We want a wheeled patrol robot for electricity substations. It drives a fixed round outdoors, reads gauges and looks for hot joints, so nobody has to walk the yard at night. Think 100 a year. It carries a thermal camera core and a 30x zoom block, about 550 g together. They must look all round without ever having to unwind, and from 30 degrees down to straight up, with the lenses at least 750 mm off the ground. Our usual 16-line lidar goes on too (103 mm across, one 1/4-20 thread underneath).

The yards are gravel and slabs, with 15 degree ramps and duct lids standing 20 mm proud. It has to do 1.5 m/s, turn round in a 1.2 m aisle and shift sideways along a row of cabinets. Keep it under 900 mm long, let it pass a 900 mm gate, and stay below 1.1 m high wherever the cameras point. Nothing may hang lower than 60 mm. Mass up to 90 kg. A shift is 8 hours at 150 W average, on 48 V, from -20 to 45 °C, IP54. It needs a stop button, and it must stop if it touches something. It charges at our existing dock: three flat contacts one above the other, 17 mm apart, the middle one 196 mm above the ground.

Build cost should come in around €20,000, and I can put €60,000 into tooling, spread over five years. We assemble in-house. Around us we have the usual firms: foundries, rubber and plastics people, machinists, sheet metal and welding shops, gear cutters, printing bureaus, board assemblers, platers and painters.

The designer's answer:

**1. What the yard asks of each wheel**

I size at the 90 kg limit, so each wheel carries 90 × 9.81 / 4 = 221 N.
- Ramp: 883 N × (sin 15° + 0.08 × cos 15° for gravel) = 297 N. On a 276 mm tyre that is 10.2 N m a wheel.
- Duct lid: the lever over a 20 mm edge is √(138² − 118²) = 72 mm, so 221 N × 72 mm = 16 N m for a moment.
- Speed: 120 rpm gives π × 0.276 × 2 = 1.73 m/s.

A geared hub motor with 14 N m rated, 30 N m peak and a 16 N m brake covers all three. Parked on the ramp, each brake holds 7.9 N m.

**2. Turning in the aisle and moving sideways**

Skid steering is cheapest, but it can't move sideways and it ploughs gravel. Steering only the front wheels fails the same test. So all four wheels are driven and steered.

A steering unit above the tyre would need 276 + 20 of wheel travel + 102 of unit = 398 mm under the deck. I put it inboard at hub height instead, and the deck plate lies at 305. The price is 78 mm between kingpin and tyre middle.
- Torque: 0.8 grip × 221 N × 78 mm = 13.8 N m. A 0.5 N m frameless motor on an 80:1 hollow strain wave reducer is rated at 22 N m.
- Bearing: 221 N × 78 mm, plus 177 N of side grip × about 100 mm, makes 35 N m, against 124 N m for the reducer's crossed rollers, which serve as kingpin bearing.
- Range: 90° toward the robot's end for sideways travel, and 60° toward its middle. Turning on the spot takes 46°. At 90° inward the tyre would reach x = 58, and the battery tub's side is at 93. Stops stand at 90.5° and 62°.

The hub motor's leads run through a tube of 13 mm bore in the kingpin. With 370 mm hanging free, full lock twists them 245° a metre; they are rated for 360°.

**3. Keeping four tyres on uneven ground**

A rigid frame would lift a wheel on a duct lid. Two equal, parallel arms, 94 mm long, keep each kingpin upright, with about 20 mm of bump and 14 mm of droop. One wheel on a 20 mm lid moves each spring by about 5 mm, or 41 N at 8.2 N/mm, out of 125 N at ride height. No wheel lifts off.

The arms swing on 8 mm shoulder screws in reamed holes through pairs of 8 mm bulkheads. Turned spacers hold each pair 82 mm apart, which leaves the arms 0.5 mm of end float.

**4. Battery low, electronics high**

8 h × 150 W = 1,200 Wh. A 48 V, 30 Ah lithium iron phosphate pack holds 1,440 Wh. At 14 kg it belongs between the axles, in a folded tub that comes off downward once its leads are unplugged and eight screws are out. Taking it out upward would mean clearing the deck first.

Drives, converters, computer and boards stand on the deck. About 70 W of heat needs about 23 m³/h for a 10 K rise, so two 60 mm fans blow across the bay through filter mats. At 45 °C outside that gives 55 °C in the shade, and the drives, computer, router and safety controller are rated to 70 °C.

**5. A head that holds still without current**

A mast puts the tilt axis at 843 mm. One hollow tilt shaft carries a camera pod at each end, and a slip ring lets the head pan endlessly. A spur gear train would need a brake on each axis. A 60:1 worm with a lead angle of 4.4° holds by itself while friction stays above tan 4.4° = 0.077.

Wind at 25 m/s on one pod that points straight up (85 × 220 mm) gives about 9 N × 114 mm = 1 N m; each axis is rated at 5 N m. People will grab the pods, so the worm wheel is squeezed on its hub by 1,540 N. It slips at about 0.125 × 1,540 N × (20.5 + 21) mm = 8 N m, and its teeth then see about 8 / 0.030 = 270 N. The encoders read the shafts, so a slip doesn't lose the zero.

**6. Where the lidar sits**

On top of the head it would turn with the cameras. On the front deck it stays fixed and low, but the 118 mm wide mast hides about 50° behind it. Two ultrasonic sensors in the tail look there.

**7. Shells with €60,000 for tools**

Over 500 robots the tooling money is €120 each. Most of it goes on four moulds for shells that draw cleanly: nose, tail, side panel (one shape for both sides) and mast shell, all in ASA for the sun. The four fenders lap behind their neighbours over foam and would need sliding tools, so they are printed in PA12. The top cover is vacuum formed on a one-sided tool. Most metal parts are laser-cut, turned or milled, and need only jigs.

**Making**
- Laser-cut, then drilled, reamed or tapped: deck, bulkheads, brackets, bumper, head floor and cheeks. Threads go into the edges of bulkheads, brackets and head floor, so these are 8 to 10 mm thick.
- Laser-cut and folded, 3 mm: battery tub, sills, bridge, service panel.
- Milled: arms, uprights, pods, worm carriers. Knuckles are sawn from angle first.
- Turned: rims, neck, shafts, sleeves, clutch hubs. Worm wheels are hobbed without a throat and run in with their worms.
- Printed in clear red resin: lamp lenses.
- Acetal: charging block, terminal cover, and the skid under each knuckle.
- Bought: motors, reducers, dampers, tyres, bearings, seals, battery, drives, sensors, safety controller, slip ring.

**Assembly and service**
1. Tie the bulkheads in pairs; dowel and screw them to the deck.
2. Build each steering unit with its hub motor on the bench, pin on arms and damper, and hang it on the frame.
3. Raise the battery in its tub from below.
4. Fit electronics, harness and bridge. The computer tray slides out forward once the nose is off.
5. Fit the right rear fender with the antenna, then the top cover, mast and lidar.
6. Build, mesh and zero the head on the bench. It goes on with four screws and one plug.
7. Slide in the remaining shells, screw down the cover, plug in the steering units under the deck, fit the wheels and test the stop circuit.

**Check against the brief**
- Length under 900 mm: 817 mm so far, which leaves 83 mm for the further safety edges; to be checked with them on.
- 900 mm gate: 640 mm with wheels straight and under 760 mm at any steering angle. That leaves (900 − 760) / 2 = 70 mm a side for edges round the wheels and room to pass; to be checked with them on.
- Height under 1.1 m: met, 886 mm, and 970 mm at the worst tilt.
- Lenses at 750 mm: met, 843 mm when level and 788 mm at 30° down.
- View: met, endless pan, 30° down to 90° up. Gauges at night: to be worked out from the reach of the head's 2 W light and the yard's distances.
- Clearance 60 mm: met, 70 mm under the knuckle skids.
- 1.2 m aisle: met, under 0.95 m swept, and under 0.95 + 2 × 0.07 = 1.09 m with edges that follow the tyres' sweep. Sideways travel: met, all four wheels steer to 90°.
- 1.5 m/s: met by calculation, 1.73 m/s. Ramp and duct lids: torque is sufficient; grip to be tested.
- Mass 90 kg: about 80 kg estimated without the further edges and sensing, to be weighed with them.
- 8 hours: met on paper by a new, warm pack with 17% spare; to be tested in frost. Once age or cold leaves under 83% of its capacity, it misses. A larger pack or a limit for replacing it must be settled.
- −20 to 45 °C: to be tested, with sun on the cover and dirty filters.
- IP54: to be tested.
- Lidar: met, on one 1/4-20 screw. Dock: met in height, with strips at 179, 196 and 213 mm; the buyer must still give the order, voltage and current of its contacts.
- Stop button: met, on the top cover. Stop on touch: missed in part. Only the front bumper, 274 mm wide, has a safety edge; wheels, sides and tail have none. The edge is also only 11 mm deep, so at speed the robot pushes on. Lidar and sonars must slow it first. Before release, safety edges must also go round the sides, tail and wheels, clear of the steered tyres and of the dock. Safety-rated sensing must hold the speed near obstacles to what the edges' soft depth can stop. The drives have a safe speed limit for this, since safe stop and safe direction alone don't slow the robot before it touches. Still to be worked out are the edges' path and depth, the sensors' places and fields, the speed that suits both, and the wiring that calls for it. The model doesn't have these further edges and sensing yet. That stop is to be tested.
- €20,000: not costed. Four moulds, printed fenders and metal parts made without dies serve it. Before release the parts must be priced, and the moulds, forming tool and jigs quoted against the €60,000.

Trade-offs, some still open:
- A square hit on a high kerb above roughly 0.75 m/s (an estimate) overloads a steering reducer. The sensors must keep the robot off kerbs. That they see one in time isn't shown; otherwise the steering needs a slip clutch.
- Steering has no brake, so it stays powered until the robot stands. On the ramp, 57 N × 78 mm = 4.5 N m then turns each kingpin. If the reducer's friction, still to be worked out, doesn't hold that, the rotor needs a brake.
- At full lock and full bump a tyre passes the upper pivot nuts by an estimated 3 mm. Tyre bulge and play in the arms must be set against that; if they use it up, a longer bump rubber must cut the travel.
- Changing the battery means lifting the robot off it by the sills. That is up to 90 − 14 = 76 kg, so a service kit, not in the model yet, goes to the workshop: a hoist frame for 100 kg, with a bar lengthwise under each sill and a spreader above the head, blocks that fill the 100 mm under the tub, and four stands for the frame's bars. The blocks carry the tub before its screws come out. The robot then goes up 230 mm, which clears the battery's gland by 15 mm, and the stands carry it before anyone reaches beneath.
- The worm's hold under vibration is to be tested.

design.py (build123d, millimetres) builds the pieces and their assembly, and ends with product, the parts list, where each made piece names the folder of its shop programs. Its other words: bodies: what moves as one, the first standing still; joins: how the copies of a body hold; joints: a tree, each at 0 in the pose drawn; stops: copies that meet at the end of a range; loops: pins that close a linkage; couples: gears, screws, belts and cables; rolls: how it runs on the floor; springs: their two ends; cables: drawn only; order: each copy with the way it comes from, and how far; show: about six seconds of the product at work; along: threaded on before the wire is fixed; bends: pressed aside as the other moves; yearly: how many are made in a year; spec: the ratings, loads, sizes and flows of such a product; drives: what moves each axis; tools: tool points with their payload; tolerances: datums, sizes and fits that matter, by piece. Part 1 of 6:

FILE: design.py
"""Wheeled inspection patrol robot: four driven and steered wheels on wishbones, a lidar, and a pan-tilt head with two cameras."""

import functools
import math

from build123d import *

# The front is -y and the robot's left is +x. Sizes in x are from the middle, and are mirrored.

# Wheels
WHEELBASE, TRACK = 400, 548
TYRE_D, TYRE_W, CASING, BEAD_GRIP = 276, 86, 5, 1
AXLE_Z = TYRE_D / 2
TREAD_GROOVES, SIPES = (-17, 0, 17), 6
RIM_R, BEAD_R, RIM_HALF, RIM_LIP = 109, 101.2, 40, 3  # the bead seat of an 8 inch rim, 202.4 across
BEAD_W, BEAD_TAPER, HUMP_R, HUMP_Z = 7, 5, 101.6, (26, 24.5)  # a tubeless bead climbs over the hump onto its taper
RIM_WELL_R, RIM_WELL, RIM_WALL = 92, (18, 23), 3  # one bead drops into the well while the other goes over the lip
RIM_WEB_R, RIM_WEB_Z, RIM_SCREW_R, VALVE_Z = 81, 26, 86, -10  # the valve opens inboard of the motor, where an inflator fits
DISC_R, DISC_Z, DISC_T, SPOKES, SPOKE_W = 92, 34, 8, 6, 13
HUB_PILOT, HUB_SCREW_R, HUB_CAP_D = 30, 26, 36
HUB_MOTOR_D, STATOR_D, STATOR_T, STATOR_SCREW, STATOR_MOUTH = 150, 70, 10, 17, (22, 12)

# Steering, about the kingpin: x points outward
KINGPIN_X = 196
SCRUB = TRACK / 2 - KINGPIN_X
STEER_OUT, STEER_IN = 90, 60  # toward the robot's end, and toward its middle
STOP_ANGLES, STEER_STOP_T, HORN = (STEER_OUT + 0.5, -STEER_IN - 2), 5, (33, 54, 44)  # the hard stops; a horn's root, tip and back
SEAT_Z, UPRIGHT_TOP, UPRIGHT_D, UPRIGHT_FLANGE_D, UPRIGHT_FLANGE_T = 110, 172, 76, 86, 20
REDUCER_D, REDUCER_DEPTH, REDUCER_FLANGE_D, REDUCER_FLANGE_T, REDUCER_SCREW_R = 64, 28.5, 84, 7, 37  # strain wave unit, size 17
OUTPUT_D, OUTPUT_DROP, OUTPUT_SCREW_R, REDUCER_SCREWS, REDUCER_THREAD = 54, 20, 20, 12, 4.5
INPUT_D, INPUT_RISE, INPUT_SCREW_R, INPUT_BORE, STEER_RATIO = 32, 35.5, 12.75, 19, 80
STACK_Z, STACK_D, STACK_L, ROTOR_BORE, SLEEVE_L = 152, 60, 10, 33, 18  # frameless motor 60 x 10
TUBE_D, TUBE_BORE, TUBE_COLLAR, TUBE_TOP, TUBE_SEAL = 15, 13, 19, 196, (24, 5)  # the hub motor's plug passes through the tube
CAP_CEILING, CAP_TOP, CAP_SCREW_R, CAP_GLAND_X = 184, 192, 34, 21
READER_SCREWS, STEER_RING_TOP = [(-20.5, -6), (-20.5, 6)], 177
KNUCKLE_Z, KNUCKLE_W, KNUCKLE_IN, KNUCKLE_OUT, KNUCKLE_RECESS = 78, 64, 46, 58, 2
LEAD_D, LEAD_Y, LEAD_WAY, LEAD_SLIT, TUBE_SUNK = 3.5, 1.8, 9, 4, 4  # the hub motor's two leads, and their way through the knuckle
LEAD_LOOP, LEAD_PAD = (45, 164, 255), (12, 9, 3)  # where they turn back under the deck; the pad that grips them in the guard
GUARD_T, GUARD_FLOOR, GUARD_CHAMFER, GUARD_DRAIN = 8, 2, 2, 4.5

# Suspension
ARM_L, ARM_RISE, ARM_T = 94, 12, 16
DROOP, BUMP = 9, 12  # degrees of the arms
LOWER_PIVOT, UPPER_PIVOT = (-54, 120), (-25.5, 216)  # on the upright: x from the kingpin, z
LUG_HALF, EYE_HALF, FORK_IN, FORK_OUT, ARM_BACK, PIN_D, BUSH_D, ARM_PLAY = 15, 6, 16, 23, 57, 8, 10, 0.2
ARM_BAR, PIN_LOCK_Y = (15, 26), 10.6  # the bar that closes an arm; the set screws of the pins
DAMPER_TOP = (112, 282)  # x, z
DAMPER_SEAT, DAMPER_BODY, DAMPER_HEAD = 64, 100, 22
SPRING_WIRE, SPRING_D, SPRING_COILS, SPRING_FREE = 3.5, 29, 11, 94
BUMP_RUBBER = (18, 32)  # it takes the last half of the bump travel
CLEVIS_SCREW, CLEVIS_T = 15, 10

# Frame
BELLY_Z, DECK_Z, DECK_T, DECK_HALF, DECK_FRONT, DECK_REAR = 100, 305, 5, 150, -304, 322
DECK_TOP = DECK_Z + DECK_T
BULKHEAD_T, INNER_Y, END_Y, END_HALF = 8, 134, 224, 98
BULKHEAD_SCREWS, BULKHEAD_DOWELS, DOWEL_D, DOWEL_L, DOWEL_SUNK = (-54, 0, 54), (-27, 27), 4, 12, 8
TIE_D, TIE_AT, TIE_THREAD = 12, (36, 116), 14  # two spacers tie each pair of bulkheads below the lower arms
PIVOT_L, PIVOT_THREAD = 100, 11  # ISO 7379 shoulder screw; its shoulder lies in both bulkheads
SHEET_T, BEND_R = 3, 4
TUB_HALF, TUB_SCREWS, TUB_EAR = 93, (135, 200), 17
BATTERY, BATTERY_SCREWS, BATTERY_PLUG = (172, 240, 194), (60, 95), (0, 100)
BRIDGE_HALF, BRIDGE_FOOT, BRIDGE_Y, BRIDGE_SCREW_X, BRIDGE_SCREWS = 66, 90, (-250, 122), 81, (-236, -110, -20, 108)
BRACKET_X, BRACKET_END, BRACKET_Z, BRACKET_SCREWS, BRACKET_TOP_SCREWS = 40, 350, (150, 206), (160, 194), (270, 325)
CHARGER_SCREWS = (176, 196)
BUMPER_T, BUMPER_HALF, BUMPER_ROOT, BUMPER_FRONT, EDGE_W, EDGE_H = 4, 126, 366, 416, 11, 12
BAR_W, BAR_SCREWS, EDGE_LEAD = 14, [(119, -376), (108, -407), (40, -411)], (20, 202)  # the bar that backs the safety edge, and x and z of its lead
EDGE_RIB = (32, 5)  # the wedge on each corner of the safety edge; the nose slides in over it
EDGE_BUSH = 4.5  # the hole for the rubber sleeve round that lead
DECK_SOCKETS = {"Wheel": (122, 172), "Steering": (106, 152)}  # a corner unplugs under the deck
SOCKET_NOSE, SOCKET_TAIL, ELBOW_DROP, ELBOW_REACH, PLUG_L = 12, 10, 22, 28, 40  # M16 circular connectors
MOTOR_PLUG, MOTOR_PLUG_AT = (12, 32), 12  # the hub motor's slim plug, and how far from its socket's axis it begins

# Body shells
WALL, SEAM, TOP_Z, CREASE_R = 3, 0.3, 446, 5
DRAFT, RIB_DRAFT = 2, 0.6
CORNER_R, CUP_R, ROOT_R = WALL / 2, 4, 1  # in the mouldings: inside a corner, outside a cup's corner, and at the roots of ribs and shelves and in screw wells
BRIDGE_Z = TOP_Z - WALL
# Top cover: y, half width and height of the deck, then x and z of a point down its flank
COVER_ROWS = [(-352, 80, 416, 200, 382), (-258, 92, 446, 196, 414), (-140, 118, 446, 191, 418), (-58, 118, 446, 174, 436),
              (58, 112, 446, 174, 436), (140, 106, 446, 191, 418), (266, 100, 446, 188, 418), (312, 92, 446, 188, 412), (350, 85, 425, 188, 392)]
COVER_EDGE = [(0, -340), (80, -334), (196, -261), (191, -140), (174, -58), (174, 58), (191, 140), (188, 267), (92, 331), (0, 336)]
# Flanks: at each station the top edge, the shoulder crease and the knee below it
SIDE_ROWS = [[(192, -140, 413), (206, -140, 362), (177, -140, 316)], [(175, -58, 430.5), (194, -58, 370), (170, -58, 310)]]
FRONT_FENDER_ROWS = [[(181, -272, 409), (189, -320, 380), (186, -312, 319)], [(197, -260, 409), (208, -294, 379), (182, -272, 319)], SIDE_ROWS[0]]
REAR_FENDER_ROWS = [[(192, 140, 413), (200, 140, 384), (206, 140, 362), (177, 140, 316)], [(191, 190, 413), (201, 190, 366), (205, 190, 331), (180, 190, 311)],
                    [(189, 265, 413), (203, 322, 352), (203, 316, 324), (180, 312, 309)], [(177, 274, 415), (186, 338, 350), (185, 336.5, 322), (172, 333, 309)]]
FLANGE_IN, FLANGE_OUT, LEDGE, SHELL_SCREW_X = 135, 156, 13, 143
LEDGE_CROWN = 1  # between its stations the side panel's ledge follows the twist of the top cover
FLANK_SCREWS, SHELL_HOLE = (-270, -160, 0, 160, 270), 5
# The posts that draw the top cover down: y, then height, slope and line of fall of the cover's underside
COVER_POSTS = {"Front": (-232, 428.2, 18, -8), "Fore": (-100, 435.5, 16, -13), "Aft": (100, 434.1, 15, 20), "Rear": (214, 429.6, 18, 2)}
POST_D, POST_HEAD, FOAM_STRIP, GASKET_INSET = 10, 24, (6, 5), 5
LAP_GAP, LAP_T, LAP_ROOT, LAP_REACH = 3.75, 2.5, 3.5, 13  # a fender reaches behind its neighbours, with a foam strip between
# The lap runs on along the floor, over a gasket on the shelf of the nose or tail: its inner edge, its reach, and where it turns up the corner
FLOOR_LAP_X, FLOOR_LAP_REACH, FLOOR_LAP_GAP, CORNER_LAP = 126, 10, 2.1, (161, 181, 325)
FLOOR_GASKET_END = {-1: [(180.3, 312), (180.3, 320.3), (173, 328.8), (166, 322)], 1: [(172, 333), (172, 335), (160, 343)]}  # against the shell's wall
CORNER_PAD, CORNER_PAD_AT = (13, 5, 8), (167.5, 274, -2.8)  # foam where a fender's ledge meets the lens; z is from the ledge
PANEL_GAP = 1.1  # between side panel and fender, filled by a foam strip
VENT_SLOTS, VENT_PITCH, VENT_Z, VENT_SLANT = 7, 11, 401, -25
FLANK_BOSS = (108, 348, 14)  # y, z, diameter
MAT = (96, 44, 3)
SILL_X, SILL_TIP, SILL_HALF = (94, 152, 200), 283, (84, 70)  # root, bend and tip; the robot is lifted by its sills
PACKER_W, PACKER_T, SILL_ACCESS, SILL_SCREWS = 40, 4, 10, [(99.5, y) for y in (-50, 0, 50)]
# Nose and tail: level by level from the side edge to the middle
NOSE_ROWS = [[(179.5, -273.5, 409), (140, -297, 413), (124, -307, 414), (78, -334, 416.5), (0, -340, 415)],
             [(188, -321, 380), (142, -361, 377), (126, -371, 376), (78, -391, 373), (0, -400, 372)],
             [(187, -320, 362), (134, -369, 361), (122, -376, 361), (76, -396, 360), (0, -404, 359)],
             [(186, -318, 351), (139, -365, 351), (127, -355, 350), (74, -383, 349), (0, -390, 349)],
             [(184.5, -314.5, 319), (156, -349, 319), (144, -341, 319), (74, -390, 319), (0, -396, 319)],
             [(180, -337, 275), (172, -345, 275), (161, -339, 275), (74, -397, 275), (0, -404, 275)],
             [(157, -354, 244), (149, -361, 244), (139, -357, 246), (74, -401, 246), (0, -410, 248)],
             [(148, -357, 234), (140, -364, 234), (131, -361, 235), (72, -388, 237), (0, -394, 238)],
             [(136, -360, 215), (128, -366, 215), (119, -366, 215), (70, -381, 215), (0, -387, 215)]]  # its lower side edges are cut back to clear the steered tyres at full bump
TAIL_ROWS = [[(175.5, 275.5, 415), (135, 303, 426.5), (92, 331, 430.7), (0, 336, 428.7)], [(184.5, 339.5, 350), (135, 368, 352), (85, 383, 354), (0, 388, 354)],
             [(183.5, 338.5, 322), (138, 365, 322), (85, 383, 322), (0, 388, 322)], [(166, 330, 278), (132, 356, 278), (80, 379, 278), (0, 383, 278)],
             [(112, 346, 244), (96, 360, 244), (70, 372, 244), (0, 375, 244)], [(82, 354, 226), (75, 365, 226), (62, 372, 226), (0, 374, 226)],
             [(80, 355, 157), (73, 365, 157), (60, 372, 156), (0, 374, 156)]]
FRONT_LAMP = [(174, 420), (172, 407), (152, 396), (86, 395), (72, 406)]  # x, z
REAR_LAMP = [(169, 440), (167, 410), (152, 402), (90, 406), (76, 418)]
LENS_T, LENS_BOND = 3, 0.1
SONAR_POCKET = [(88, 324), (114, 324), (136, 290), (112, 256), (88, 256)]  # x, z
SONAR_Y, SONAR_AT, TAIL_SONAR_Y, TAIL_SONAR_AT, SONAR_D, SONAR_L = -340, (107, 284), 362, (100, 332), 18, 22
END_SCREWS = [(13, 8), (13, 42), (105, 8)]  # x, and how far in from the deck's end
SHELF_T, SHELF_HALF, NOSE_FOOT, TONGUE = 2.6, {-1: 179.3, 1: 172}, 216, (52, 50)
SHELF_RIBS, RIB_T, RIB_DEPTHS = (-24, 0, 24), 2, (8, 34, 40)
SERVICE_Z, SERVICE_Y, SERVICE_POCKET, SERVICE_WINDOW = 341, 354, (152, 44), (140, 36)  # the service panel, in a pocket of the tail
FOAM_T, SERVICE_GAP = 3, 2  # its gasket, free and squeezed
SERVICE_FOOT, SERVICE_SCREWS, CONTROLS = 306, [(-66, 313), (66, 313)], {"release": -58, "reset": -34, "switch": 0, "charger": 48}
LAMP_AT, LAMP_TURN, LAMP_POST = (114, 290), 18, {-1: 50, 1: 60}  # the posts, in front and behind, bring the LEDs level with the lenses
LAMP_BOARD, LAMP_SCREWS = (72, 40), [(-27, -15), (27, -15)]  # it stands upright and faces its lens
LAMP_ANGLE, LAMP_HEEL, LAMP_SCREW_Z, LAMP_PIN_HOLE = (64, 15, 20, 3), 9, 10, 7  # its bracket: length, legs and wall
CHARGER_HALF, CHARGER_Z, CHARGER_FACE, STRIP, STRIP_PITCH, STRIP_STUD = 54, (166, 226), 374, (56, 10, 5), 17, 18
TERMINAL_POST, TERMINAL_WAY, TERMINAL_SCREWS, TERMINAL_COVER = 10, 25, (31.5, 25.5), (71, 60, 2)
ANTENNA_AT, ANTENNA_Z, ANTENNA_TOP, ANTENNA_SEAT = (-158, 240), 416, 655, 6
STOP_Y = 284
STOP_POSTS, STOP_POST, STOP_RING = [(-26, STOP_Y), (26, STOP_Y)], 130, 26
LIDAR_Y, LIDAR_D, LIDAR_Z, LIDAR_H = -174, 103, 449, 60
PLINTH_R, PLINTH_Y, PLINTH_TOP, PLINTH_BOSS = 72, -180, 455, 76
PLINTH_SCREWS = [(-46, -220), (46, -220), (-44, -108), (44, -108)]
PLINTH_Z, PLINTH_FOOT, PLINTH_SUNK, GASKET_T = TOP_Z + 1, 10, 5.5, 1.5  # the gasket is squeezed by a third
LIDAR_PLUG, LIDAR_STUDS = (0, LIDAR_Y + 24), [(side * 44.45, LIDAR_Y) for side in (-1, 1)]  # the lidar's two locating holes, 3.5 inches apart
LIDAR_RING, RING_GROOVE = (68, 2), (2.5, 1.5)  # O-ring: bore and cord; its groove: width and depth

# Mast
MAST_HALF, MAST_TOP, MAST_RAKE, MAST_FRONT, MAST_R = 59, 708, 17, -52, 10
MAST_BACK = [(446.5, 103), (655, 124), (676, 158), (702, 167)]  # z, y
MAST_DRAFT, WELL_DRAFT = 0.75, 5
MAST_BORE, MAST_TONGUE, CUP_WALL = 94, 16, 2  # the shell slides in under the pan base, and a tongue of the front fills its slot
POCKET_W, POCKET_Z, POCKET_DEPTH, SCOOP_Z = 78, (546, 668), 33, (514, 538)
COLUMN, COLUMN_Y, FOOT_T, FOOT_Y, FOOT_HALF = (60, 40, 4), 72, 8, (-28, 98), 52
FOOT_SCREWS = [(x, y) for x in (-42, 42) for y in (10, 86)]
CROWN_Z, CROWN_T, CROWN_Y, CROWN_HALF = 694, 10, (46, 146), 46
COWL_SCREWS = (500, 615)

# Head, about the pan axis
PAN_Y, TILT_Z = 103, 843
TILT_DOWN, TILT_UP = 30, 90
PAN_BASE_D, PAN_BASE_TOP = 100, 714
PAN_SCREWS = [(side * x, y) for side in (-1, 1) for x, y in ((38, -12), (22, 32))]  # from under the crown, beside and behind the column
SOCKET_FLANGE, SOCKET_SCREWS, SOCKET_HOLE = (32, 2), [(-12.5, 0), (12.5, 0)], 16.5  # the head's socket goes in without turning
NECK_D, NECK_SPIGOT, NECK_SCREW_R = 74, 48, 30.5
HEAD_HALF, HEAD_DEEP, HEAD_Z, HEAD_TOP, HEAD_CHAMFER, FLOOR_T, CHEEK_T = 52, 83, 748, 886, 7, 10, 4
FLOOR_TOP, HEAD_IN, CHEEK_TOP = HEAD_Z + FLOOR_T, HEAD_HALF - CHEEK_T, HEAD_TOP - 5
CHEEK_DEEP, CHEEK_SCREWS, CHEEK_DOWELS, HOOD_SCREW = 73, (-56, 0, 56), (-46, 46), (68, 874)
HOOD_GAP = 1  # it squeezes a foam strip by a third
SHAFT_D, SHAFT_COLLAR, SHAFT_BORE, SHAFT_FLANGE, SHAFT_SCREW_R, KEY = 25, 28, 15, 48, 19.5, (4, 4, 12)
HEAD_BEARING, HEAD_SEAL, SEAT_GRIP = (25, 37, 7), (40, 7), 0.016  # 6805
TRUNNION_D, TRUNNION_OUT, TRUNNION_SPIGOT, TRUNNION_SCREW_R = 70, 70, 46, 29
MODULE, WHEEL_TEETH, WORM_PITCH_D, WHEEL_W, WHEEL_MID, WHEEL_HUB_D = 1, 60, 13, 10, 19, 34
LEAD_ANGLE, WORM_LEAD, BACKLASH = 4.4, 3.15, 0.04  # the carrier is set into mesh within the play of its screws, and then pinned
WORM_CENTRES = (MODULE * WHEEL_TEETH / math.cos(math.radians(LEAD_ANGLE)) + WORM_PITCH_D) / 2
WORM_HALF, WORM_THREAD, WORM_BEARING, WORM_END = 20, 11, (8, 16, 5), 45  # 688
CARRIER_DROP, CARRIER_TOP, CARRIER_IN, CARRIER_OUT, PLATE_T = 17, 13, 12, 26, 3
CARRIER_SCREWS, PLATE_SCREWS = [(-10, 19.5), (18, 19.5)], [(-7, -12), (20, 8), (20, -12)]
CARRIER_PINS, CARRIER_PIN_L, CARRIER_PIN_SUNK, CARRIER_SUNK = [(-19, 12.5), (23.5, 12.5)], 20, 4, 14
BELT_SET = 1  # the stepper slides so far either way to tension its belt
STEPPER_AT, STEPPER_SIDE, STEPPER_L, STEPPER_PITCH, PULLEY_TEETH = (18, 45), 42, 40, 31, (20, 40)  # NEMA 17
PAN_WHEEL_Z = FLOOR_TOP + CARRIER_DROP
TILT_WHEEL_X = CARRIER_DROP - HEAD_IN
PAN_SHAFT_TOP, RING_PLATE_Z, RING_POSTS = 795, 798, [(41, -25), (41, 25)]
HEAD_READER_SCREWS, HEAD_RING, SLIP_SCREWS = [(39, -7), (39, 7)], (40, 6), [(0, -10), (0, 10)]
LIGHT_Z, LIGHT_R, LIGHT_D, LIGHT_PLATE, MICROPHONE_AT = 812, 14, 9, (46, 3.5), (9, 778)
# Slip clutch: a disc spring squeezes the worm wheel between its hub's flange and a plate with 1540 N, so that a hand turns head or pods at 8 N m
HUB_FLANGE, HUB_TOP, HUB_FLATS, CLUTCH_PLATE_T = (48, 8), 3, 31, 2.5
DISC_SPRING = (50, 25.4, 1.25, 2.85, 1.7)  # DIN 2093 C: diameter, bore, thickness, free and fitted height
HUB_LOCK_Z, HUB_LOCKS = -9, (90, 180)  # two set screws take the play out of a hub's key
STOP_PIN, STOP_PIN_SUNK, STOP_PIN_ANGLES = (5, 12), 6, (19, 221)  # in the hub; they meet the worm's carrier 2 degrees beyond the tilt's range
CHEEK_CLIP, HOOD_CLIP, HOOD_LOOP_Z = (-46, 870), (28, 864), 788  # y or x, and z; the hood's leads hang in a loop between them
HEAD_BOARD, HEAD_BOARD_AT, HEAD_BOARD_POST = (88, 44), (0, -56), 6
POD_IN, POD_W, POD_HALF, POD_Z, POD_TOP, LID_T, END_T = 72, 85, 110, 803, 884, 10, 12
POD_X = POD_IN + POD_W / 2
POD_WALL, POD_END, POD_FLOOR, POD_BOSS, POD_PORT = 3.5, 10, 9, 18, 54
CORD, GROOVE, CAP_RING, SHAFT_RING, LID_RING = 1.5, (2, 1.1), 57, (22, 22.6, 74.5), (81.5, 188, 10)  # the pods' O-rings; the shaft's by bore, root and x
LID_SCREWS, LID_SUNK = [(x, y) for x in (-34, 34) for y in (-60, 60)], 6  # they draw the lid down from below
SHAFT_END, COLLAR_X, COLLAR_THREAD, SLIP_FIT = POD_IN + POD_BOSS, (-23, 40), 11, 0.03
WINDOW, WINDOW_T, WINDOW_OPEN = 44, 3, 38
WIPER_CASE, WIPER_AT, WIPER_PIVOT, WIPER_L, WIPER_SWEEP, WIPER_LEAD = (50, 11, 12), (1, 29), (27, 21.5), 52, 80, 25
BLADE_T, BLADE_H, BLADE_START, BLADE_PRESS = 1, 4, 8, 0.3  # the wiper's rubber, and how far the window lays it over
END_SCREWS_AT = [(x, z) for x in (-31, 31) for z in (-31, 35)]  # from the lens axis
SLED_T, SLED_Y, SLED_SCREWS, CAMERA_SCREWS = 3, 76, [(0, 16), (0, 66)], (-66, -36)

# Electrics on the deck
TRAY_HALF, TRAY_Y, TRAY_T, MOUNT_H, MOUNT_STUD = 56, (-244, 22), 4, 15, 10
TRAY_SCREWS, TRAY_FORKS = ([(x, y) for x in (-42, 42)] for y in (-238, 16))
TRAY_MOUNTS, FORK_D = TRAY_SCREWS + TRAY_FORKS, 5
TRAY_Z = DECK_TOP + MOUNT_H
# Cased units: size and middle
BOXES = {"Computer": ((104, 116, 54), (0, -62)), "Radio router": ((96, 66, 30), (0, -181)), "Servo drive": ((34, 104, 72), (120, 78)),
         "Converter 24 V": ((40, 64, 24), (-38, 78)), "Converter 12 V": ((40, 64, 24), (38, 78)), "Contactor": ((40, 40, 52), (-58, 274)),
         "Safety controller": ((56, 40, 54), (60, 274)), "Brake chopper": ((30, 60, 40), (116, 258)), "Inertial unit": ((30, 30, 16), (-112, -258))}
BOX_EAR, EAR_T = 6, 4
BOARD_T, BOARD_POST, POWER_POST, BOARD_INSET = 1.6, 8, 12, 4
POWER_BOARD, POWER_BOARD_AT, CONTROL_BOARD, CONTROL_BOARD_AT = (170, 96), (0, 192), (150, 44), (0, -276)
# The sockets on the boards, from each board's middle
POWER_PLUGS = {"battery": (44, 39), "switch": (4, 39), "contactor": (-26, 39), "dock": (78, 27), "charger": (78, 12), "24 V": (-22, -18), "12 V": (22, -18),
               "front left": (50, -28), "front right": (-50, -28), "rear left": (64, -28), "rear right": (-64, -28), "chopper": (78, -28),
               "safety": (-36, -41), "head": (-20, -41), "router": (-4, -42), "lidar": (8, -42), "control": (20, -42), "computer": (33, -42)}
CONTROL_PLUGS = {"front right lamp": (-60, -17), "front right sonar": (-46, -17), "inertial unit": (-28, -17), "drop sonar": (-10, -17), "speaker": (28, -17), "front left sonar": (46, -17), "front left lamp": (60, -17),
                 "rear right lamp": (-61, 17), "rear right sonar": (-51, 17), "climate sensor": (-38, 17), "drives": (-24, 17), "computer": (-10, 17), "supply": (6, 17), "right fan": (17, 17), "left fan": (26, 17), "safety": (36, 17),
                 "rear left sonar": (51, 17), "rear left lamp": (61, 17)}
HEAD_PLUGS = {"light": (-29, 17), "pan motor": (-16, 17), "supply": (6, 17), "pan encoder": (27, 17), "tilt motor": (-28, -17), "thermal camera": (-14, -17), "microphone": (-3, -17), "zoom camera": (10, -17), "tilt encoder": (27, -17)}
LAMP_PLUG, PLUG_H, POWER_PROP = (0, -14), 8, (0, 10)
CONTACTOR_STUDS = [(POWER_PLUGS["contactor"][0] + x, POWER_PLUGS["contactor"][1]) for x in (6, -6)]
FAN_X, FAN_Z, FAN_SIDE, FAN_T, FAN_PITCH = 164, 392, 60, 25, 50
DUCT_PLATE, DUCT_SCREWS = 5, [(144.5, -38), (144.5, 38)]
MAIN_SWITCH_H, BUTTON_L, CLIMATE_AT = 35, 33, (-28, 256)

# Metric threads, coarse up to M8 and fine above: pitch, clearance hole, head diameter of a cap screw
PITCH = {2.5: 0.45, 3: 0.5, 4: 0.7, 5: 0.8, 6: 1, 8: 1.25, 12: 1.5, 16: 1.5}
CLEAR = {2.5: 2.9, 3: 3.4, 4: 4.5, 5: 5.5, 6: 6.6, 8: 9}
HEAD = {2.5: 4.5, 3: 5.5, 4: 7, 5: 8.5, 6: 10, 8: 13}
STANDOFF_STUD = 5
CLINCH = {4: (5.4, 7.9, 2), 6: (8.75, 11, 4)}  # clinch nuts: hole, diameter and height
WASHERS = {4: (4.3, 9, 0.8), 6: (6.4, 12, 1.6), 8: (8.4, 16, 1.6), 25: (25.1, 35, 2)}  # bore, diameter and thickness
# Wave springs: bore, diameter, strip, waves, turns, free and fitted height
WAVE_SPRINGS = {"Pivot": (8.4, 15, 0.8, 3, 1, 3, 2), "Pan": (29.4, 36.6, 0.46, 4, 1, 3.8, 2), "Tilt": (26, 31, 0.48, 3, 3, 7.6, 4)}
CIRCLIP_T, CIRCLIP_LUG, CIRCLIP_GROOVE = 1.2, 4.4, (23.9, 1.3)  # DIN 471 for a 25 mm shaft

X, Y, Z = Vector(1, 0, 0), Vector(0, 1, 0), Vector(0, 0, 1)
CUT, KEEP = Mode.SUBTRACT, Mode.INTERSECT
BOTH = (-1, 1)


def sin(degrees):
    return math.sin(math.radians(degrees))


def cos(degrees):
    return math.cos(math.radians(degrees))


def tan(degrees):
    return math.tan(math.radians(degrees))


def ring(radius, count, start=0):
    return [(radius * cos(start + 360 * k / count), radius * sin(start + 360 * k / count)) for k in range(count)]


def swung(points, angle):
    return [(x * cos(angle) - y * sin(angle), x * sin(angle) + y * cos(angle)) for x, y in points]


def corners(x, y, middle=(0, 0)):
    return [(middle[0] + i * x, middle[1] + j * y) for i in BOTH for j in BOTH]


def level(points, z):
    return [(x, y, z) for x, y in points]


def mirrored(half):
    """An outline from its half on +x."""
    return [*half, *[(-p[0], *p[1:]) for p in half[::-1] if p[0]]]


def block(x0, x1, y0, y1, z0, z1, mode=Mode.ADD):
    with Locations(((x0 + x1) / 2, (y0 + y1) / 2, (z0 + z1) / 2)):
        Box(abs(x1 - x0), abs(y1 - y0), abs(z1 - z0), mode=mode)


def rods(d, points, way, length, mode=Mode.ADD):
    add([Solid.make_cylinder(d / 2, length, Plane(p, z_dir=way)) for p in points], mode=mode)


def cones(d, points, way, length, draft, mode=Mode.ADD):
    """They widen that way."""
    add([Solid.make_cone(d / 2, d / 2 + length * tan(draft), length, Plane(p, z_dir=way)) for p in points], mode=mode)


def holes(d, points, way, depth):
    rods(d, points, way, depth, CUT)


def tapped(m, points, way, depth):
    """Blind threads, with the tap drill running on below them."""
    holes(m, points, way, depth)
    holes(m - PITCH[m], points, way, depth + 2 * PITCH[m])


def counterbored(m, points, way, depth, sunk):
    holes(CLEAR[m], points, way, depth)
    holes(HEAD[m] + 1 + 0.5 * (m == 5), points, way, sunk)


def mouths(d, mouth, points, way):
    """Widens the start of holes at 45 degrees."""
    add([Solid.make_cone(mouth / 2, d / 2, (mouth - d) / 2, Plane(p, z_dir=way)) for p in points], mode=CUT)


def countersunk(m, points, way, depth):
    holes(CLEAR[m], points, way, depth)
    mouths(CLEAR[m], 2.24 * m, points, way)


def outline(points, plane=Plane.XY, radius=0):
    with BuildSketch(plane) as sketch:
        area = sum(a[0] * b[1] - a[1] * b[0] for a, b in zip(points, [*points[1:], points[0]]))
        Polygon(*(points if area > 0 else points[::-1]), align=None)
        if radius:
            fillet(sketch.vertices(), radius)
    return sketch.sketch


def pad(width, height, radius, plane=Plane.XY, at=(0, 0)):
    with BuildSketch(plane) as sketch:
        with Locations(at):
            RectangleRounded(width, height, radius)
    return sketch.sketch


def floor_at(z):
    return Plane.XY.offset(z)


def across(y):
    """The plane at y, drawn in x and z; it faces -y."""
    return Plane.XZ.offset(-y)


def along(x):
    """The plane at x, drawn in y and z; it faces +x."""
    return Plane.YZ.offset(x)


def spun(profile, mode=Mode.ADD):
    """Revolves (radius, z) points about z."""
    revolve(outline(profile, Plane.XZ), Axis.Z, mode=mode)


def sleeve(bore, outside, z0, z1, mode=Mode.ADD):
    spun([(bore / 2, z0), (outside / 2, z0), (outside / 2, z1), (bore / 2, z1)], mode)


def inside_corners(part, kink=60):
    """The hollow edges at which two faces meet with more than so many degrees between them."""
    faces, found = {}, []
    for face in part.faces():
        for edge in face.edges():
            faces.setdefault(edge, []).append(face)
    for edge, pair in faces.items():
        first, second = (face.normal_at(edge @ 0.5) for face in (pair[0], pair[-1]))
        if first.get_angle(second) > kink and first.cross(second).dot(edge % 0.5) < 0:
            found.append(edge)
    return found


def cupped(prism, way, radius):
    """With the rim of the end that looks that way rounded."""
    return prism.fillet(radius, prism.faces().sort_by(Axis((0, 0, 0), way))[-1].edges())


def sunk(net, depth):
    """The net of a faceted skin, moved inward by depth; its edges stay square to the seams."""
    rows, columns, out = len(net), len(net[0]), []
    for i in range(rows):
        out.append([])
        for j in range(columns):
            normals = [((net[i + a][j] - net[i][j]) * a).cross((net[i][j + b] - net[i][j]) * b).normalized()
                       for a in BOTH for b in BOTH if 0 <= i + a < rows and 0 <= j + b < columns]
            move = sum(normals, Vector()).normalized()
            for _ in range(30):
                move += sum((n * (1 - n.dot(move)) for n in normals), Vector()) / len(normals)
            out[-1].append(net[i][j] - move * depth)
    return out


def spans(lines, radius):
    """Across a net: the flat stretches and the rounded creases in turn, as (cell, share of the cell)."""
    shares = [min(radius * len(lines) / sum((line[k + 1] - line[k]).length for line in lines), 0.35) for k in range(len(lines[0]) - 1)]
    last, out = len(shares) - 1, []
    for k, share in enumerate(shares):
        start, end = (k, share if k else 0), (k, 1 - share if k < last else 1)
        out += [[start, end]] + ([[end, (k, 1), (k + 1, shares[k + 1])]] if k < last else [])
    return out


def on_net(net, u, v):
    (i, s), (j, t) = u, v
    return (net[i][j] * (1 - t) + net[i][j + 1] * t) * (1 - s) + (net[i + 1][j] * (1 - t) + net[i + 1][j + 1] * t) * s


def blended(outer, inner, radius):
    """The solid between two nets of points: facets, with their creases rounded over about radius."""
    down, over = spans(list(zip(*outer)), radius), spans(outer, radius)
    patches = [[[on_net(net, u, v) for v in b] for u in a] for net in (outer, inner) for a in down for b in over]
    patches += [[[on_net(net, u, v) for v in b] for net in (outer, inner)] for u in (down[0][0], down[-1][-1]) for b in over]
    patches += [[[on_net(net, u, v) for u in a] for net in (outer, inner)] for v in (over[0][0], over[-1][-1]) for a in down]
    return Solid(Shell([Face.make_bezier_surface(p) for p in patches])).fix()


def net_of(rows):
    return [[Vector(p) for p in row] for row in rows]


# ---------------------------------------------------------------- Body shells

def cover_net():
    rows = []
    for y, deck, top, x, z in COVER_ROWS:
        reach = (225 - deck) / (x - deck)
        rows.append([(225, y, top + (z - top) * reach), (deck, y, top), (-deck, y, top), (-225, y, top + (z - top) * reach)])
    return net_of(rows)


def foot_plan(grow=0, z=0):
    return pad(2 * (FOOT_HALF + grow), FOOT_Y[1] - FOOT_Y[0] + 2 * grow, 8 + grow, floor_at(z), (0, sum(FOOT_Y) / 2))


def cover_cutouts():
    """The opening for the mast's foot, then the round holes as (x, y, diameter)."""
    return foot_plan(2), [(0, LIDAR_Y, PLINTH_BOSS + 3), (0, STOP_Y, 22.3), (*ANTENNA_AT, 16), *[(x, y, PLINTH_FOOT + 2) for x, y in PLINTH_SCREWS]]


def make_top_cover():
    net, (foot, rounds) = cover_net(), cover_cutouts()
    with BuildPart() as cover:
        add(blended(net, sunk(net, WALL), 16))
        extrude(outline(mirrored(COVER_EDGE), radius=20), TOP_Z + 1, mode=KEEP)
        extrude(foot, TOP_Z + 1, mode=CUT)
        for x, y, d in rounds:
            holes(d, [(x, y, TOP_Z + 1)], -Z, 40)
    return cover.part


def make_cover_gasket():
    net, (width, thickness) = cover_net(), FOAM_STRIP
    with BuildSketch() as strip:
        for inset, mode in ((GASKET_INSET, Mode.ADD), (GASKET_INSET + width, CUT)):
            add(offset(outline(mirrored(COVER_EDGE), radius=20), -inset, mode=Mode.PRIVATE), mode=mode)
    with BuildPart() as gasket:
        add(blended(net, sunk(net, WALL + thickness), 16))
        extrude(strip.sketch, TOP_Z + 1, mode=KEEP)
        add(blended(sunk(net, -1), sunk(net, WALL), 16), mode=CUT)
    return gasket.part


def cover_post(name):
    """It stands on the origin, and its head falls toward +x."""
    _, z, slope, _ = COVER_POSTS[name]
    head = Plane((0, 0, z - DECK_TOP), x_dir=Y, z_dir=(-sin(slope), 0, -cos(slope)))
    with BuildPart() as post:
        rods(POST_D, [(0, 0, 0)], Z, z - DECK_TOP - 3)
        rods(POST_HEAD, [head.origin], head.z_dir, 2)
        add(Solid.make_cone(POST_HEAD / 2, POST_D / 2 - 2, 5, head.offset(2)))
        holes(5, [(0, 0, 0)], Z, 10)
    return post.part


def make_front_cover_post():
    return cover_post("Front")


def make_fore_cover_post():
    return cover_post("Fore")


def make_aft_cover_post():
    return cover_post("Aft")


def make_rear_cover_post():
    return cover_post("Rear")


FLANK_SEAT = DECK_Z - WALL + 0.2
CROWN_ROW = [((a[0] + b[0]) / 2, (a[1] + b[1]) / 2, (a[2] + b[2]) / 2 + rise) for a, b, rise in zip(*SIDE_ROWS, (LEDGE_CROWN, 0, 0))]
PANEL_ROWS = [SIDE_ROWS[0], CROWN_ROW, SIDE_ROWS[1]]
PANEL_ROWS += [[(x, -y, z) for x, y, z in row] for row in PANEL_ROWS[::-1]]
PANEL_HALF = -SIDE_ROWS[0][0][1] - PANEL_GAP


def flank_net(rows):
    low = DECK_Z - WALL + 0.06
    return net_of([[(row[0][0] - LEDGE, row[0][1], row[0][2]), *row, (FLANGE_OUT, row[-1][1], low), (FLANGE_IN, row[-1][1], low)][::-1] for row in rows])


def flank(rows):
    """A length of the body's side: a flange under the deck, the facets, and a ledge under the top cover; flange and ledge taper."""
    outer = flank_net(rows)
    inner = sunk(outer, WALL)
    for net, way in ((outer, Z), (inner, -Z)):
        for row in net:
            row[0] += way * (FLANGE_OUT - FLANGE_IN) * tan(RIB_DRAFT)
            row[-1] -= way * LEDGE * tan(RIB_DRAFT)
    return blended(outer, inner, CREASE_R)


def flank_screws(y0=-400, y1=400, ys=FLANK_SCREWS):
    return [(SHELL_SCREW_X, y) for y in ys if y0 < y < y1]


POST_YS = tuple(y for y, *_ in COVER_POSTS.values())


def flank_holes(y0, y1):
    holes(SHELL_HOLE, level(flank_screws(y0, y1, FLANK_SCREWS + POST_YS), DECK_Z + 0.5), -Z, WALL + 1)


@functools.cache
def moulded_side_panel():
    net, (y, z, d) = flank_net(PANEL_ROWS), FLANK_BOSS
    with BuildPart() as boss:
        rods(d, [(FLANGE_OUT, y, z)], X, 60)
        add(blended(sunk(net, -1), sunk(net, WALL / 2), CREASE_R), mode=KEEP)
    with BuildPart() as panel:
        add(flank(PANEL_ROWS))
        block(0, 300, -PANEL_HALF, PANEL_HALF, 0, TOP_Z, KEEP)
        add(boss.part)
        with BuildSketch(along(172)):
            with Locations((0, VENT_Z)), GridLocations(VENT_PITCH, 0, VENT_SLOTS, 1):
                SlotOverall(34, 5, rotation=90 + VENT_SLANT)
        extrude(amount=24, mode=CUT)
    return panel.part


def make_side_panel():
    with BuildPart() as panel:
        add(moulded_side_panel())
        flank_holes(-PANEL_HALF, PANEL_HALF)
    return panel.part


def seam_sides(end, outer):
    """Where a fender meets the side panel, or (outer) the nose or tail: for both, the points along the seam and the next ones in from it."""
    own = net_of(FRONT_FENDER_ROWS[::-1] if end < 0 else [row[:1] + row[-2:] for row in REAR_FENDER_ROWS[:1]] + [row[:3] for row in REAR_FENDER_ROWS[1:]])
    if outer:
        rows = [NOSE_ROWS[k] for k in (0, 1, 4)] if end < 0 else TAIL_ROWS[:3]
        return [own[-1][::-1], own[-2][::-1]], [[Vector(row[k]) for row in rows[::-1]] for k in (0, 1)]
    return [row[1:] for row in flank_net([[tuple(p) for p in row] for row in own[:2]])], [row[1:] for row in flank_net(PANEL_ROWS[::-end][:2])]


def under(side, depth, reach):
    """Points so deep under one side of a seam, and so far in from it."""
    edge, inner = sunk(side, depth if side[1][0].Y > side[0][0].Y else -depth)
    return [p + (q - p).normalized() * reach for p, q in zip(edge, inner)]


def lap(end, outer):
    own, other = seam_sides(end, outer)
    face, back = WALL + LAP_GAP, WALL + LAP_GAP + LAP_T
    return blended(*[[under(own, a, LAP_ROOT + 5), under(own, b, LAP_ROOT), under(other, c, LAP_ROOT), under(other, c, LAP_REACH)]
                     for a, b, c in ((WALL / 2, WALL / 2, face), (WALL + 1, back, back))], CREASE_R)


def floor_seam(end):
    """From the robot's middle: the deck's end, and the end of the fender's flange."""
    return (-DECK_FRONT, -FRONT_FENDER_ROWS[0][-1][1]) if end < 0 else (DECK_REAR, REAR_FENDER_ROWS[-1][-1][1])


def floor_lap(end):
    (deck, flange), (inner, outer, top), face = floor_seam(end), CORNER_LAP, DECK_Z + FLOOR_LAP_GAP
    with BuildPart() as lip:
        block(FLOOR_LAP_X, inner + 3, end * (deck + 0.5), end * (flange + FLOOR_LAP_REACH), face, face + LAP_T)
        block(FLANGE_IN - 0.3, inner, end * (deck + 0.5), end * (flange + 0.3), DECK_Z - 0.5, face)
        block(inner, outer, end * (flange - 2.3), end * (flange + 1.5 * FLOOR_LAP_REACH), face, top)
        add(behind(end < 0, WALL + LAP_GAP), mode=KEEP)
    return lip.part


def floor_gasket(end):
    """It butts on the deck's end and on the shell's wall; turned over, it serves the other side."""
    deck, flange = floor_seam(end)
    plan = [(FLOOR_LAP_X, deck - 0.8), (FLANGE_IN, deck - 0.8), (FLANGE_IN, flange), *FLOOR_GASKET_END[end], (FLOOR_LAP_X, flange + FLOOR_LAP_REACH)]
    with BuildPart() as gasket:
        extrude(outline([(x, end * y) for x, y in plan]), FOAM_T / 2, both=True)
    return gasket.part


def corner_pad_at(side, end):
    x, y, rise = CORNER_PAD_AT
    return side * x, end * y, (NOSE_ROWS if end < 0 else TAIL_ROWS)[0][0][2] + rise


def corner_pad_seat(end):
    """A wall behind the pad, and room for it."""
    (x, y, z), (half, deep, high) = corner_pad_at(1, end), (size / 2 for size in CORNER_PAD)
    back = y - end * deep
    block(x - half, x + half + 5, back, back - end * LAP_T, z - high - 1, z + 1)
    block(0, x + half - 0.5, back, y + end * deep, z - high + 0.7, TOP_Z, CUT)


def make_corner_pad():
    with BuildPart() as foam:
        Box(*CORNER_PAD)
    return foam.part


def make_panel_end_seal():
    """On the edge of a side panel, against the fender."""
    edge = moulded_side_panel().faces().filter_by(Axis.Y).sort_by(Axis.Y)[-1]
    with BuildPart() as strip:
        extrude(Pos(0, -PANEL_HALF - GASKET_T / 2, 0) * edge, GASKET_T, dir=Y)
    return strip.part


def make_front_floor_gasket():
    return floor_gasket(-1)


def make_rear_floor_gasket():
    return floor_gasket(1)


def relieve_laps(rows):
    """Room for the side panel's flange, and for the ledge of the lens."""
    x, y, z = rows[0][0]
    block(0, FLANGE_OUT + 2, -PANEL_HALF - SEAM, PANEL_HALF + SEAM, 0, DECK_Z + 1.5, CUT)
    block(0, x - 5, y - math.copysign(1, y), 2 * y, z - LENS_T - 0.5, TOP_Z, CUT)


def seam_seal(end, outer, side):
    other, face, (width, thickness) = seam_sides(end, outer)[1], WALL + LAP_GAP, FOAM_STRIP
    if outer:  # down to the floor's gasket
        other = [[Vector(p), *column] for p, column in zip(NOSE_ROWS[5] if end < 0 else TAIL_ROWS[3], other)]
    strip = blended(*[[under(other, depth, LAP_REACH - 1 - k) for k in (width, 0)] for depth in (face - thickness, face)], CREASE_R)
    with BuildPart() as seal:
        add(strip if side > 0 else mirror(strip, Plane.YZ, mode=Mode.PRIVATE))
        if outer:
            block(-300, 300, end * (CORNER_PAD_AT[1] + 1.3), end * 400, DECK_Z + FLOOR_LAP_GAP - 0.5, (NOSE_ROWS if end < 0 else TAIL_ROWS)[0][0][2] - 0.5, KEEP)
    return seal.part


@functools.cache
def front_fender():
    with BuildPart() as fender:
        add([flank(FRONT_FENDER_ROWS), lap(-1, False), lap(-1, True)])
        relieve_laps(NOSE_ROWS)
        x, y, z = FRONT_FENDER_ROWS[0][-1]  # a web and a cheek shut the corner against the tyre's spray
        extrude(outline([(FLANGE_OUT + 1, DECK_Z - 1.5), (x - 3, DECK_Z - 1.5), (x - 3, z)], across(y)), -2.5)
        extrude(outline([(y + 1, DECK_Z + 0.8), (y - 6, DECK_Z + 0.8), (y, z - 2), (y + 1, z - 2)], along(x - 3.2)), -2.5)
        add(floor_lap(-1))
        corner_pad_seat(-1)
        flank_holes(-400, SIDE_ROWS[0][0][1])
    return fender.part

@functools.cache
def rear_fender():
    with BuildPart() as fender:
        add([flank(REAR_FENDER_ROWS), lap(1, False), lap(1, True)])
        relieve_laps(TAIL_ROWS)
        (knee_x, _, knee_z), (x, y, z) = REAR_FENDER_ROWS[-1][-2:]  # a web shuts the corner between the two laps
        extrude(outline([(x, z + 2), (knee_x, knee_z - 1.3), (knee_x, knee_z + 2), (x, knee_z + 2)], across(y - 1.5)), LAP_T)
        add(floor_lap(1))
        corner_pad_seat(1)
        flank_holes(-SIDE_ROWS[0][0][1], 400)
    return fender.part


def make_left_front_fender():
    return front_fender()


def make_right_front_fender():
    with BuildPart() as fender:
        add(mirror(front_fender(), Plane.YZ, mode=Mode.PRIVATE))
    return fender.part


def make_left_rear_fender():
    return rear_fender()


def make_right_rear_fender():
    x, y = ANTENNA_AT
    with BuildPart() as fender:
        add(mirror(rear_fender(), Plane.YZ, mode=Mode.PRIVATE))
        block(x - 28, x + 14, y - 14, y + 14, ANTENNA_Z - ANTENNA_SEAT, ANTENNA_Z - ANTENNA_SEAT + WALL - 0.2)  # shelf for the antenna
        rods(20, [(x, y, ANTENNA_Z)], -Z, ANTENNA_SEAT - 1)
        holes(8.5, [(x, y, ANTENNA_Z)], -Z, ANTENNA_SEAT)
    return fender.part


def end_net(rows):
    front = rows[0][0][1] < 0
    return net_of([mirrored(row)[::-1 if front else 1] for row in rows])


@functools.cache
def end_skin(front):
    net = end_net(NOSE_ROWS if front else TAIL_ROWS)
    return blended(net, sunk(net, WALL), CREASE_R)


@functools.cache
def behind(front, depth):
    """All that lies behind the skin of the nose or tail, from depth under its face."""
    net = sunk(end_net(NOSE_ROWS if front else TAIL_ROWS), depth)
    return blended(net, [[Vector(p.X, -250 if front else 250, p.Z) for p in row] for row in net], CREASE_R)


def lamp_band(front, gap=0):
    with BuildSketch(across(-265 if front else 265)) as band:
        add(outline(mirrored(FRONT_LAMP if front else REAR_LAMP)))
        if gap:
            offset(amount=-gap, kind=Kind.INTERSECTION)
    return extrude(band.sketch, 110, dir=-Y if front else Y, taper=2 * RIB_DRAFT, mode=Mode.PRIVATE)


def end_screws(end):
    return [(x, DECK_FRONT + inset if end < 0 else DECK_REAR - inset) for x, inset in mirrored(END_SCREWS)]


def shelf_under(inset):
    return DECK_Z - SHELF_T + inset * tan(2 * RIB_DRAFT)


@functools.cache
def end_shelf(end):
    """The nose or tail hangs under the deck by it."""
    (edge, reach), half, root, (wide, long) = (-DECK_FRONT, 313.5) if end < 0 else (DECK_REAR, 335.5), SHELF_HALF[end], 420, TONGUE
    tip, thinning = edge - long, tan(RIB_DRAFT)
    faces = [(end * tip, DECK_Z), (end * root, DECK_Z), *[(end * y, shelf_under(edge - y)) for y in (root, tip)]]
    plan = [(wide, tip), (wide + 2, edge - 16), (FLANGE_IN - 3, edge - 16), (FLANGE_IN - 1, reach), (half, reach), (half + 1.5, root)]
    with BuildPart() as ribs:
        for x in SHELF_RIBS:
            extrude(outline([(x + side * (RIB_T / 2 + (y - edge) * thinning), end * y) for side, ys in ((-1, (tip, root)), (1, (root, tip))) for y in ys], floor_at(DECK_Z - 1)), -RIB_DEPTHS[-1] - 2)
        extrude(outline([(end * tip, DECK_Z), *[(end * y, DECK_Z - SHELF_T - depth) for y, depth in zip((tip, edge, root), RIB_DEPTHS)], (end * root, DECK_Z)], along(0)), wide, both=True, mode=KEEP)
    with BuildPart() as shelf:
        extrude(outline(faces, along(0)), 200, both=True)
        extrude(outline(mirrored([(x, end * y) for x, y in plan])), TOP_Z, mode=KEEP)
        add(ribs.part)
        add(behind(end < 0, WALL / 2), mode=KEEP)
    return shelf.part


def pocket_prism(side, grow, y, draft=DRAFT):
    with BuildSketch(across(y)) as sketch:
        add(outline([(side * x, z) for x, z in SONAR_POCKET], radius=3))
        if grow:
            offset(amount=grow)
    return extrude(sketch.sketch, 75, taper=-draft, mode=Mode.PRIVATE)


def moulded_nose():
    bezel = (pocket_prism(1, 12, SONAR_Y, -DRAFT) & behind(True, -1.5)) - behind(True, WALL / 2)
    housing = cupped(pocket_prism(1, WALL - 0.5, SONAR_Y + WALL), Y, CUP_R) & behind(True, 0.5)
    with BuildPart() as nose:
        add(end_skin(True))
        add([housing, mirror(housing, Plane.YZ, mode=Mode.PRIVATE)])
        fillet(inside_corners(nose.part), CORNER_R)
        add(end_shelf(-1))
        fillet([edge for edge in inside_corners(nose.part) if abs(edge.center().X) < SHELF_HALF[-1]], ROOT_R)  # the rounds run out at the shelf's ends
        add(lamp_band(True), mode=CUT)
        extrude(outline([(-420, 0), (-300, 0), *[(y, NOSE_FOOT + (y - NOSE_ROWS[-1][-1][1]) * tan(RIB_DRAFT)) for y in (-300, -420)]], along(0)), 200, both=True, mode=CUT)
        for side in BOTH:
            add(bezel if side > 0 else mirror(bezel, Plane.YZ, mode=Mode.PRIVATE))
            add(cupped(pocket_prism(side, 0, SONAR_Y), Y, CORNER_R), mode=CUT)
            holes(SONAR_D + 0.4, [(side * SONAR_AT[0], SONAR_Y, SONAR_AT[1])], Y, WALL)
    return nose.part


def make_nose():
    with BuildPart() as nose:
        add(moulded_nose())
        holes(SHELL_HOLE, level(end_screws(-1), DECK_Z), -Z, WALL)
    return nose.part


TAIL_SONARS, CUP_D = [(side * TAIL_SONAR_AT[0], TAIL_SONAR_Y, TAIL_SONAR_AT[1]) for side in BOTH], 28


def service_pocket(grow, y):
    return extrude(pad(*[size + 2 * grow for size in SERVICE_POCKET], 5 + grow, across(y), (0, SERVICE_Z)), 40, dir=Y, taper=-DRAFT, mode=Mode.PRIVATE)


POCKET_FLOOR = SERVICE_Y + SERVICE_GAP + WALL


def moulded_tail():
    with BuildPart() as cups:
        cones(CUP_D + 2 * WALL - 1, [(x, y - WALL, z) for x, y, z in TAIL_SONARS], Y, 40, DRAFT)
        fillet(cups.edges().group_by(Axis.Y)[0], CUP_R)
        add(service_pocket(WALL - 0.5, POCKET_FLOOR - WALL))  # its back stays flat to the rim, as the gasket's seat
        add(behind(False, 1), mode=KEEP)
    with BuildPart() as tail:
        add(end_skin(False))
        add(cups.part)
        cones(CUP_D, TAIL_SONARS, Y, 40, DRAFT, CUT)
        add(service_pocket(0, POCKET_FLOOR), mode=CUT)
        fillet(inside_corners(tail.part), CORNER_R)
        add(end_shelf(1))
        fillet(inside_corners(tail.part), ROOT_R)
        add(lamp_band(False), mode=CUT)
        holes(SONAR_D + 0.4, TAIL_SONARS, -Y, WALL)
        extrude(pad(*SERVICE_WINDOW, 4, across(POCKET_FLOOR), (0, SERVICE_Z)), WALL, mode=CUT)
        extrude(pad(2 * CHARGER_HALF + 2, CHARGER_Z[1] - CHARGER_Z[0] + 2, 6, across(390), (0, sum(CHARGER_Z) / 2)), 40, mode=CUT)
    return tail.part


def make_tail():
    with BuildPart() as tail:
        add(moulded_tail())
        holes(SHELL_HOLE, level(end_screws(1), DECK_Z), -Z, WALL)
    return tail.part


def lamp_lens(front, side):
    """A ledge along its top bears the cover's gasket."""
    brow = end_net(NOSE_ROWS if front else TAIL_ROWS)[:2]
    net, end = [[p - Vector(p.X, p.Y).normalized() * (LEDGE + 1) for p in brow[0]], *brow], -1 if front else 1
    with BuildPart() as lens:
        add(blended(net, sunk(net, LENS_T), CREASE_R))
        add(lamp_band(front, LENS_BOND), mode=KEEP)
        block(side * SEAM / 2, side * 200, end * 275, end * 400, 0, TOP_Z, KEEP)
    return lens.part


def make_left_front_lens():
    return lamp_lens(True, 1)


def make_right_front_lens():
    return lamp_lens(True, -1)


def make_left_rear_lens():
    return lamp_lens(False, 1)


def make_right_rear_lens():
    return lamp_lens(False, -1)


# ---------------------------------------------------------------- Mast

def mast_front(z):
    return MAST_FRONT + (z - TOP_Z) * tan(MAST_RAKE)


def mast_body(wall):
    rows = [(z + rise * wall, y, 0) for (z, y), rise in zip(MAST_BACK, (-0.3, 0.4, 0.9, -0.3))] + [(MAST_TOP - wall, MAST_BACK[-1][1], 5 - wall / 2)]
    sections = []
    for z, back, inset in rows:
        front, inset = mast_front(z), inset + wall
        half, seam = MAST_HALF - inset, mast_front(z) + MAST_R + 1
        plan = [(half - (y - seam) * tan(MAST_DRAFT), y) for y in (front + inset, back - inset)]
        sections.append(outline(mirrored(plan), floor_at(z), max(MAST_R - inset, 3)))
    return loft(sections, ruled=True, mode=Mode.PRIVATE)


def mast_ahead(gap):
    """What lies ahead of the seam between the mast's front and its shell."""
    edge = [(mast_front(z) + MAST_R + 1 + gap, z) for z in (TOP_Z - 10, MAST_TOP + 10)]
    return extrude(outline([*edge, (-200, edge[1][1]), (-200, edge[0][1])], along(0)), 100, both=True, mode=Mode.PRIVATE)


def mast_face(z):
    """The raked front at height z; it faces forward."""
    return Plane((0, mast_front(z), z), x_dir=X, z_dir=(0, -cos(MAST_RAKE), sin(MAST_RAKE)))


def mast_slot(inset=0):
    """In the top of the shell, from the pan base to the seam."""
    half, ahead = MAST_BORE / 2 - inset, mast_front(MAST_TOP) + MAST_R - 1
    with BuildSketch(floor_at(MAST_TOP)) as slot:
        Polygon(*mirrored([(half + (PAN_Y - ahead) * tan(MAST_DRAFT), ahead), (half, PAN_Y)]), align=None)
        with Locations((0, PAN_Y)):
            Circle(half)
    return slot.sketch


def make_mast_shell():
    back = COLUMN_Y + COLUMN[1] / 2
    with BuildPart() as bosses:
        cones(15, [(0, back, z) for z in COWL_SCREWS], Y, 60, WELL_DRAFT)
        add(mast_body(WALL / 2), mode=KEEP)
    with BuildPart() as shell:
        add(mast_body(0))
        add(mast_body(WALL), mode=CUT)
        add(mast_ahead(SEAM), mode=CUT)
        add(bosses.part)
        fillet(inside_corners(shell.part, 30), CORNER_R)
        cones(10, [(0, back + WALL, z) for z in COWL_SCREWS], Y, 60, WELL_DRAFT, CUT)
        fillet(inside_corners(shell.part), ROOT_R)
        holes(CLEAR[4], [(0, back, z) for z in COWL_SCREWS], Y, 60)
        extrude(mast_slot(), -WALL, mode=CUT)
    return shell.part


def make_mast_front():
    tall, low = (POCKET_Z[1] - POCKET_Z[0]) / cos(MAST_RAKE), (SCOOP_Z[1] - SCOOP_Z[0]) / cos(MAST_RAKE)
    pocket, scoop = mast_face(sum(POCKET_Z) / 2), mast_face(sum(SCOOP_Z) / 2)
    with BuildPart() as tongue:
        extrude(mast_slot(SEAM), -WALL)
        holes(MAST_BORE, [(0, PAN_Y, MAST_TOP)], -Z, WALL)
        block(-MAST_HALF, MAST_HALF, 0, PAN_Y - MAST_TONGUE, 0, MAST_TOP, KEEP)
    with BuildPart() as front:
        add(mast_body(0))
        add(mast_body(WALL), mode=CUT)
        add(mast_ahead(0), mode=KEEP)
        add(tongue.part)
        for wall, mode in ((CUP_WALL, Mode.ADD), (0, CUT)):
            mouth, floor, more = -1 if wall else 0.1, -POCKET_DEPTH - wall, 2 * wall
            loft([pad(POCKET_W + more, tall + more, 5 + wall, pocket.offset(mouth)), pad(POCKET_W - 8 + more, tall - 6 + more, 4 + wall, pocket.offset(floor))], mode=mode)
            loft([pad(POCKET_W + more, low + more, 4 + wall, scoop.offset(mouth)), pad(POCKET_W - 20 + more, low - 10 + more, 3 + wall, scoop.offset(floor), (0, 4))], mode=mode)
        with BuildSketch(scoop.offset(-POCKET_DEPTH)):  # the speaker's slots
            with Locations((0, 4)), GridLocations(4.5, 0, 5, 1):
                SlotOverall(12, 2.5, rotation=90)
        extrude(amount=-CUP_WALL, mode=CUT)
        for side in BOTH:  # tabs to the column
            x, z = side * COLUMN[0] / 2, sum(POCKET_Z) / 2
            extrude(outline([(mast_front(z + k) + (POCKET_DEPTH + 1) / cos(MAST_RAKE), z + k) for k in (-45, 45)] + [(COLUMN_Y + 9, z + k) for k in (45, -45)], along(x)), side * WALL)
            holes(CLEAR[4], [(x, COLUMN_Y, z + k) for k in (-32, 32)], X * side, WALL)
    return front.part


def keyhole(z, inset=0):
    back = mast_front(TOP_Z) - 0.5 - inset
    with BuildSketch(floor_at(z)) as plan:
        with Locations((0, PLINTH_Y)):
            Circle(PLINTH_R - inset)
        with Locations((0, (PLINTH_Y + back) / 2)):
            RectangleRounded(2 * (MAST_HALF - inset), back - PLINTH_Y, 4)
        fillet([v for v in plan.vertices() if PLINTH_Y + 20 < v.Y < back - 20], 40)
    return plan.sketch


def make_plinth():
    """Its boss and its four feet stand on the bridge, through the top cover."""
    with BuildPart() as plinth:
        extrude(keyhole(PLINTH_Z), PLINTH_TOP - PLINTH_Z)
        chamfer(plinth.faces().sort_by(Axis.Z)[-1].edges(), 2)
        rods(PLINTH_BOSS, [(0, LIDAR_Y, BRIDGE_Z)], Z, PLINTH_Z - BRIDGE_Z)
        rods(PLINTH_FOOT, level(PLINTH_SCREWS, BRIDGE_Z), Z, PLINTH_Z - BRIDGE_Z)
        holes(LIDAR_D + 1, [(0, LIDAR_Y, PLINTH_TOP)], -Z, PLINTH_TOP - LIDAR_Z)
        rods(3.8, level(LIDAR_STUDS, LIDAR_Z), Z, 3)
        with BuildSketch(floor_at(LIDAR_Z)), Locations((0, LIDAR_Y)):
            Circle(LIDAR_RING[0] / 2 + RING_GROOVE[0])
            Circle(LIDAR_RING[0] / 2, mode=CUT)
        extrude(amount=-RING_GROOVE[1], mode=CUT)
        holes(CLEAR[6], [(0, LIDAR_Y, LIDAR_Z)], -Z, LIDAR_Z - BRIDGE_Z)  # 1/4-20 screw of the lidar
        holes(16, [(*LIDAR_PLUG, LIDAR_Z)], -Z, LIDAR_Z - BRIDGE_Z)
        counterbored(4, level(PLINTH_SCREWS, PLINTH_TOP), -Z, PLINTH_TOP - BRIDGE_Z, PLINTH_SUNK)
    return plinth.part
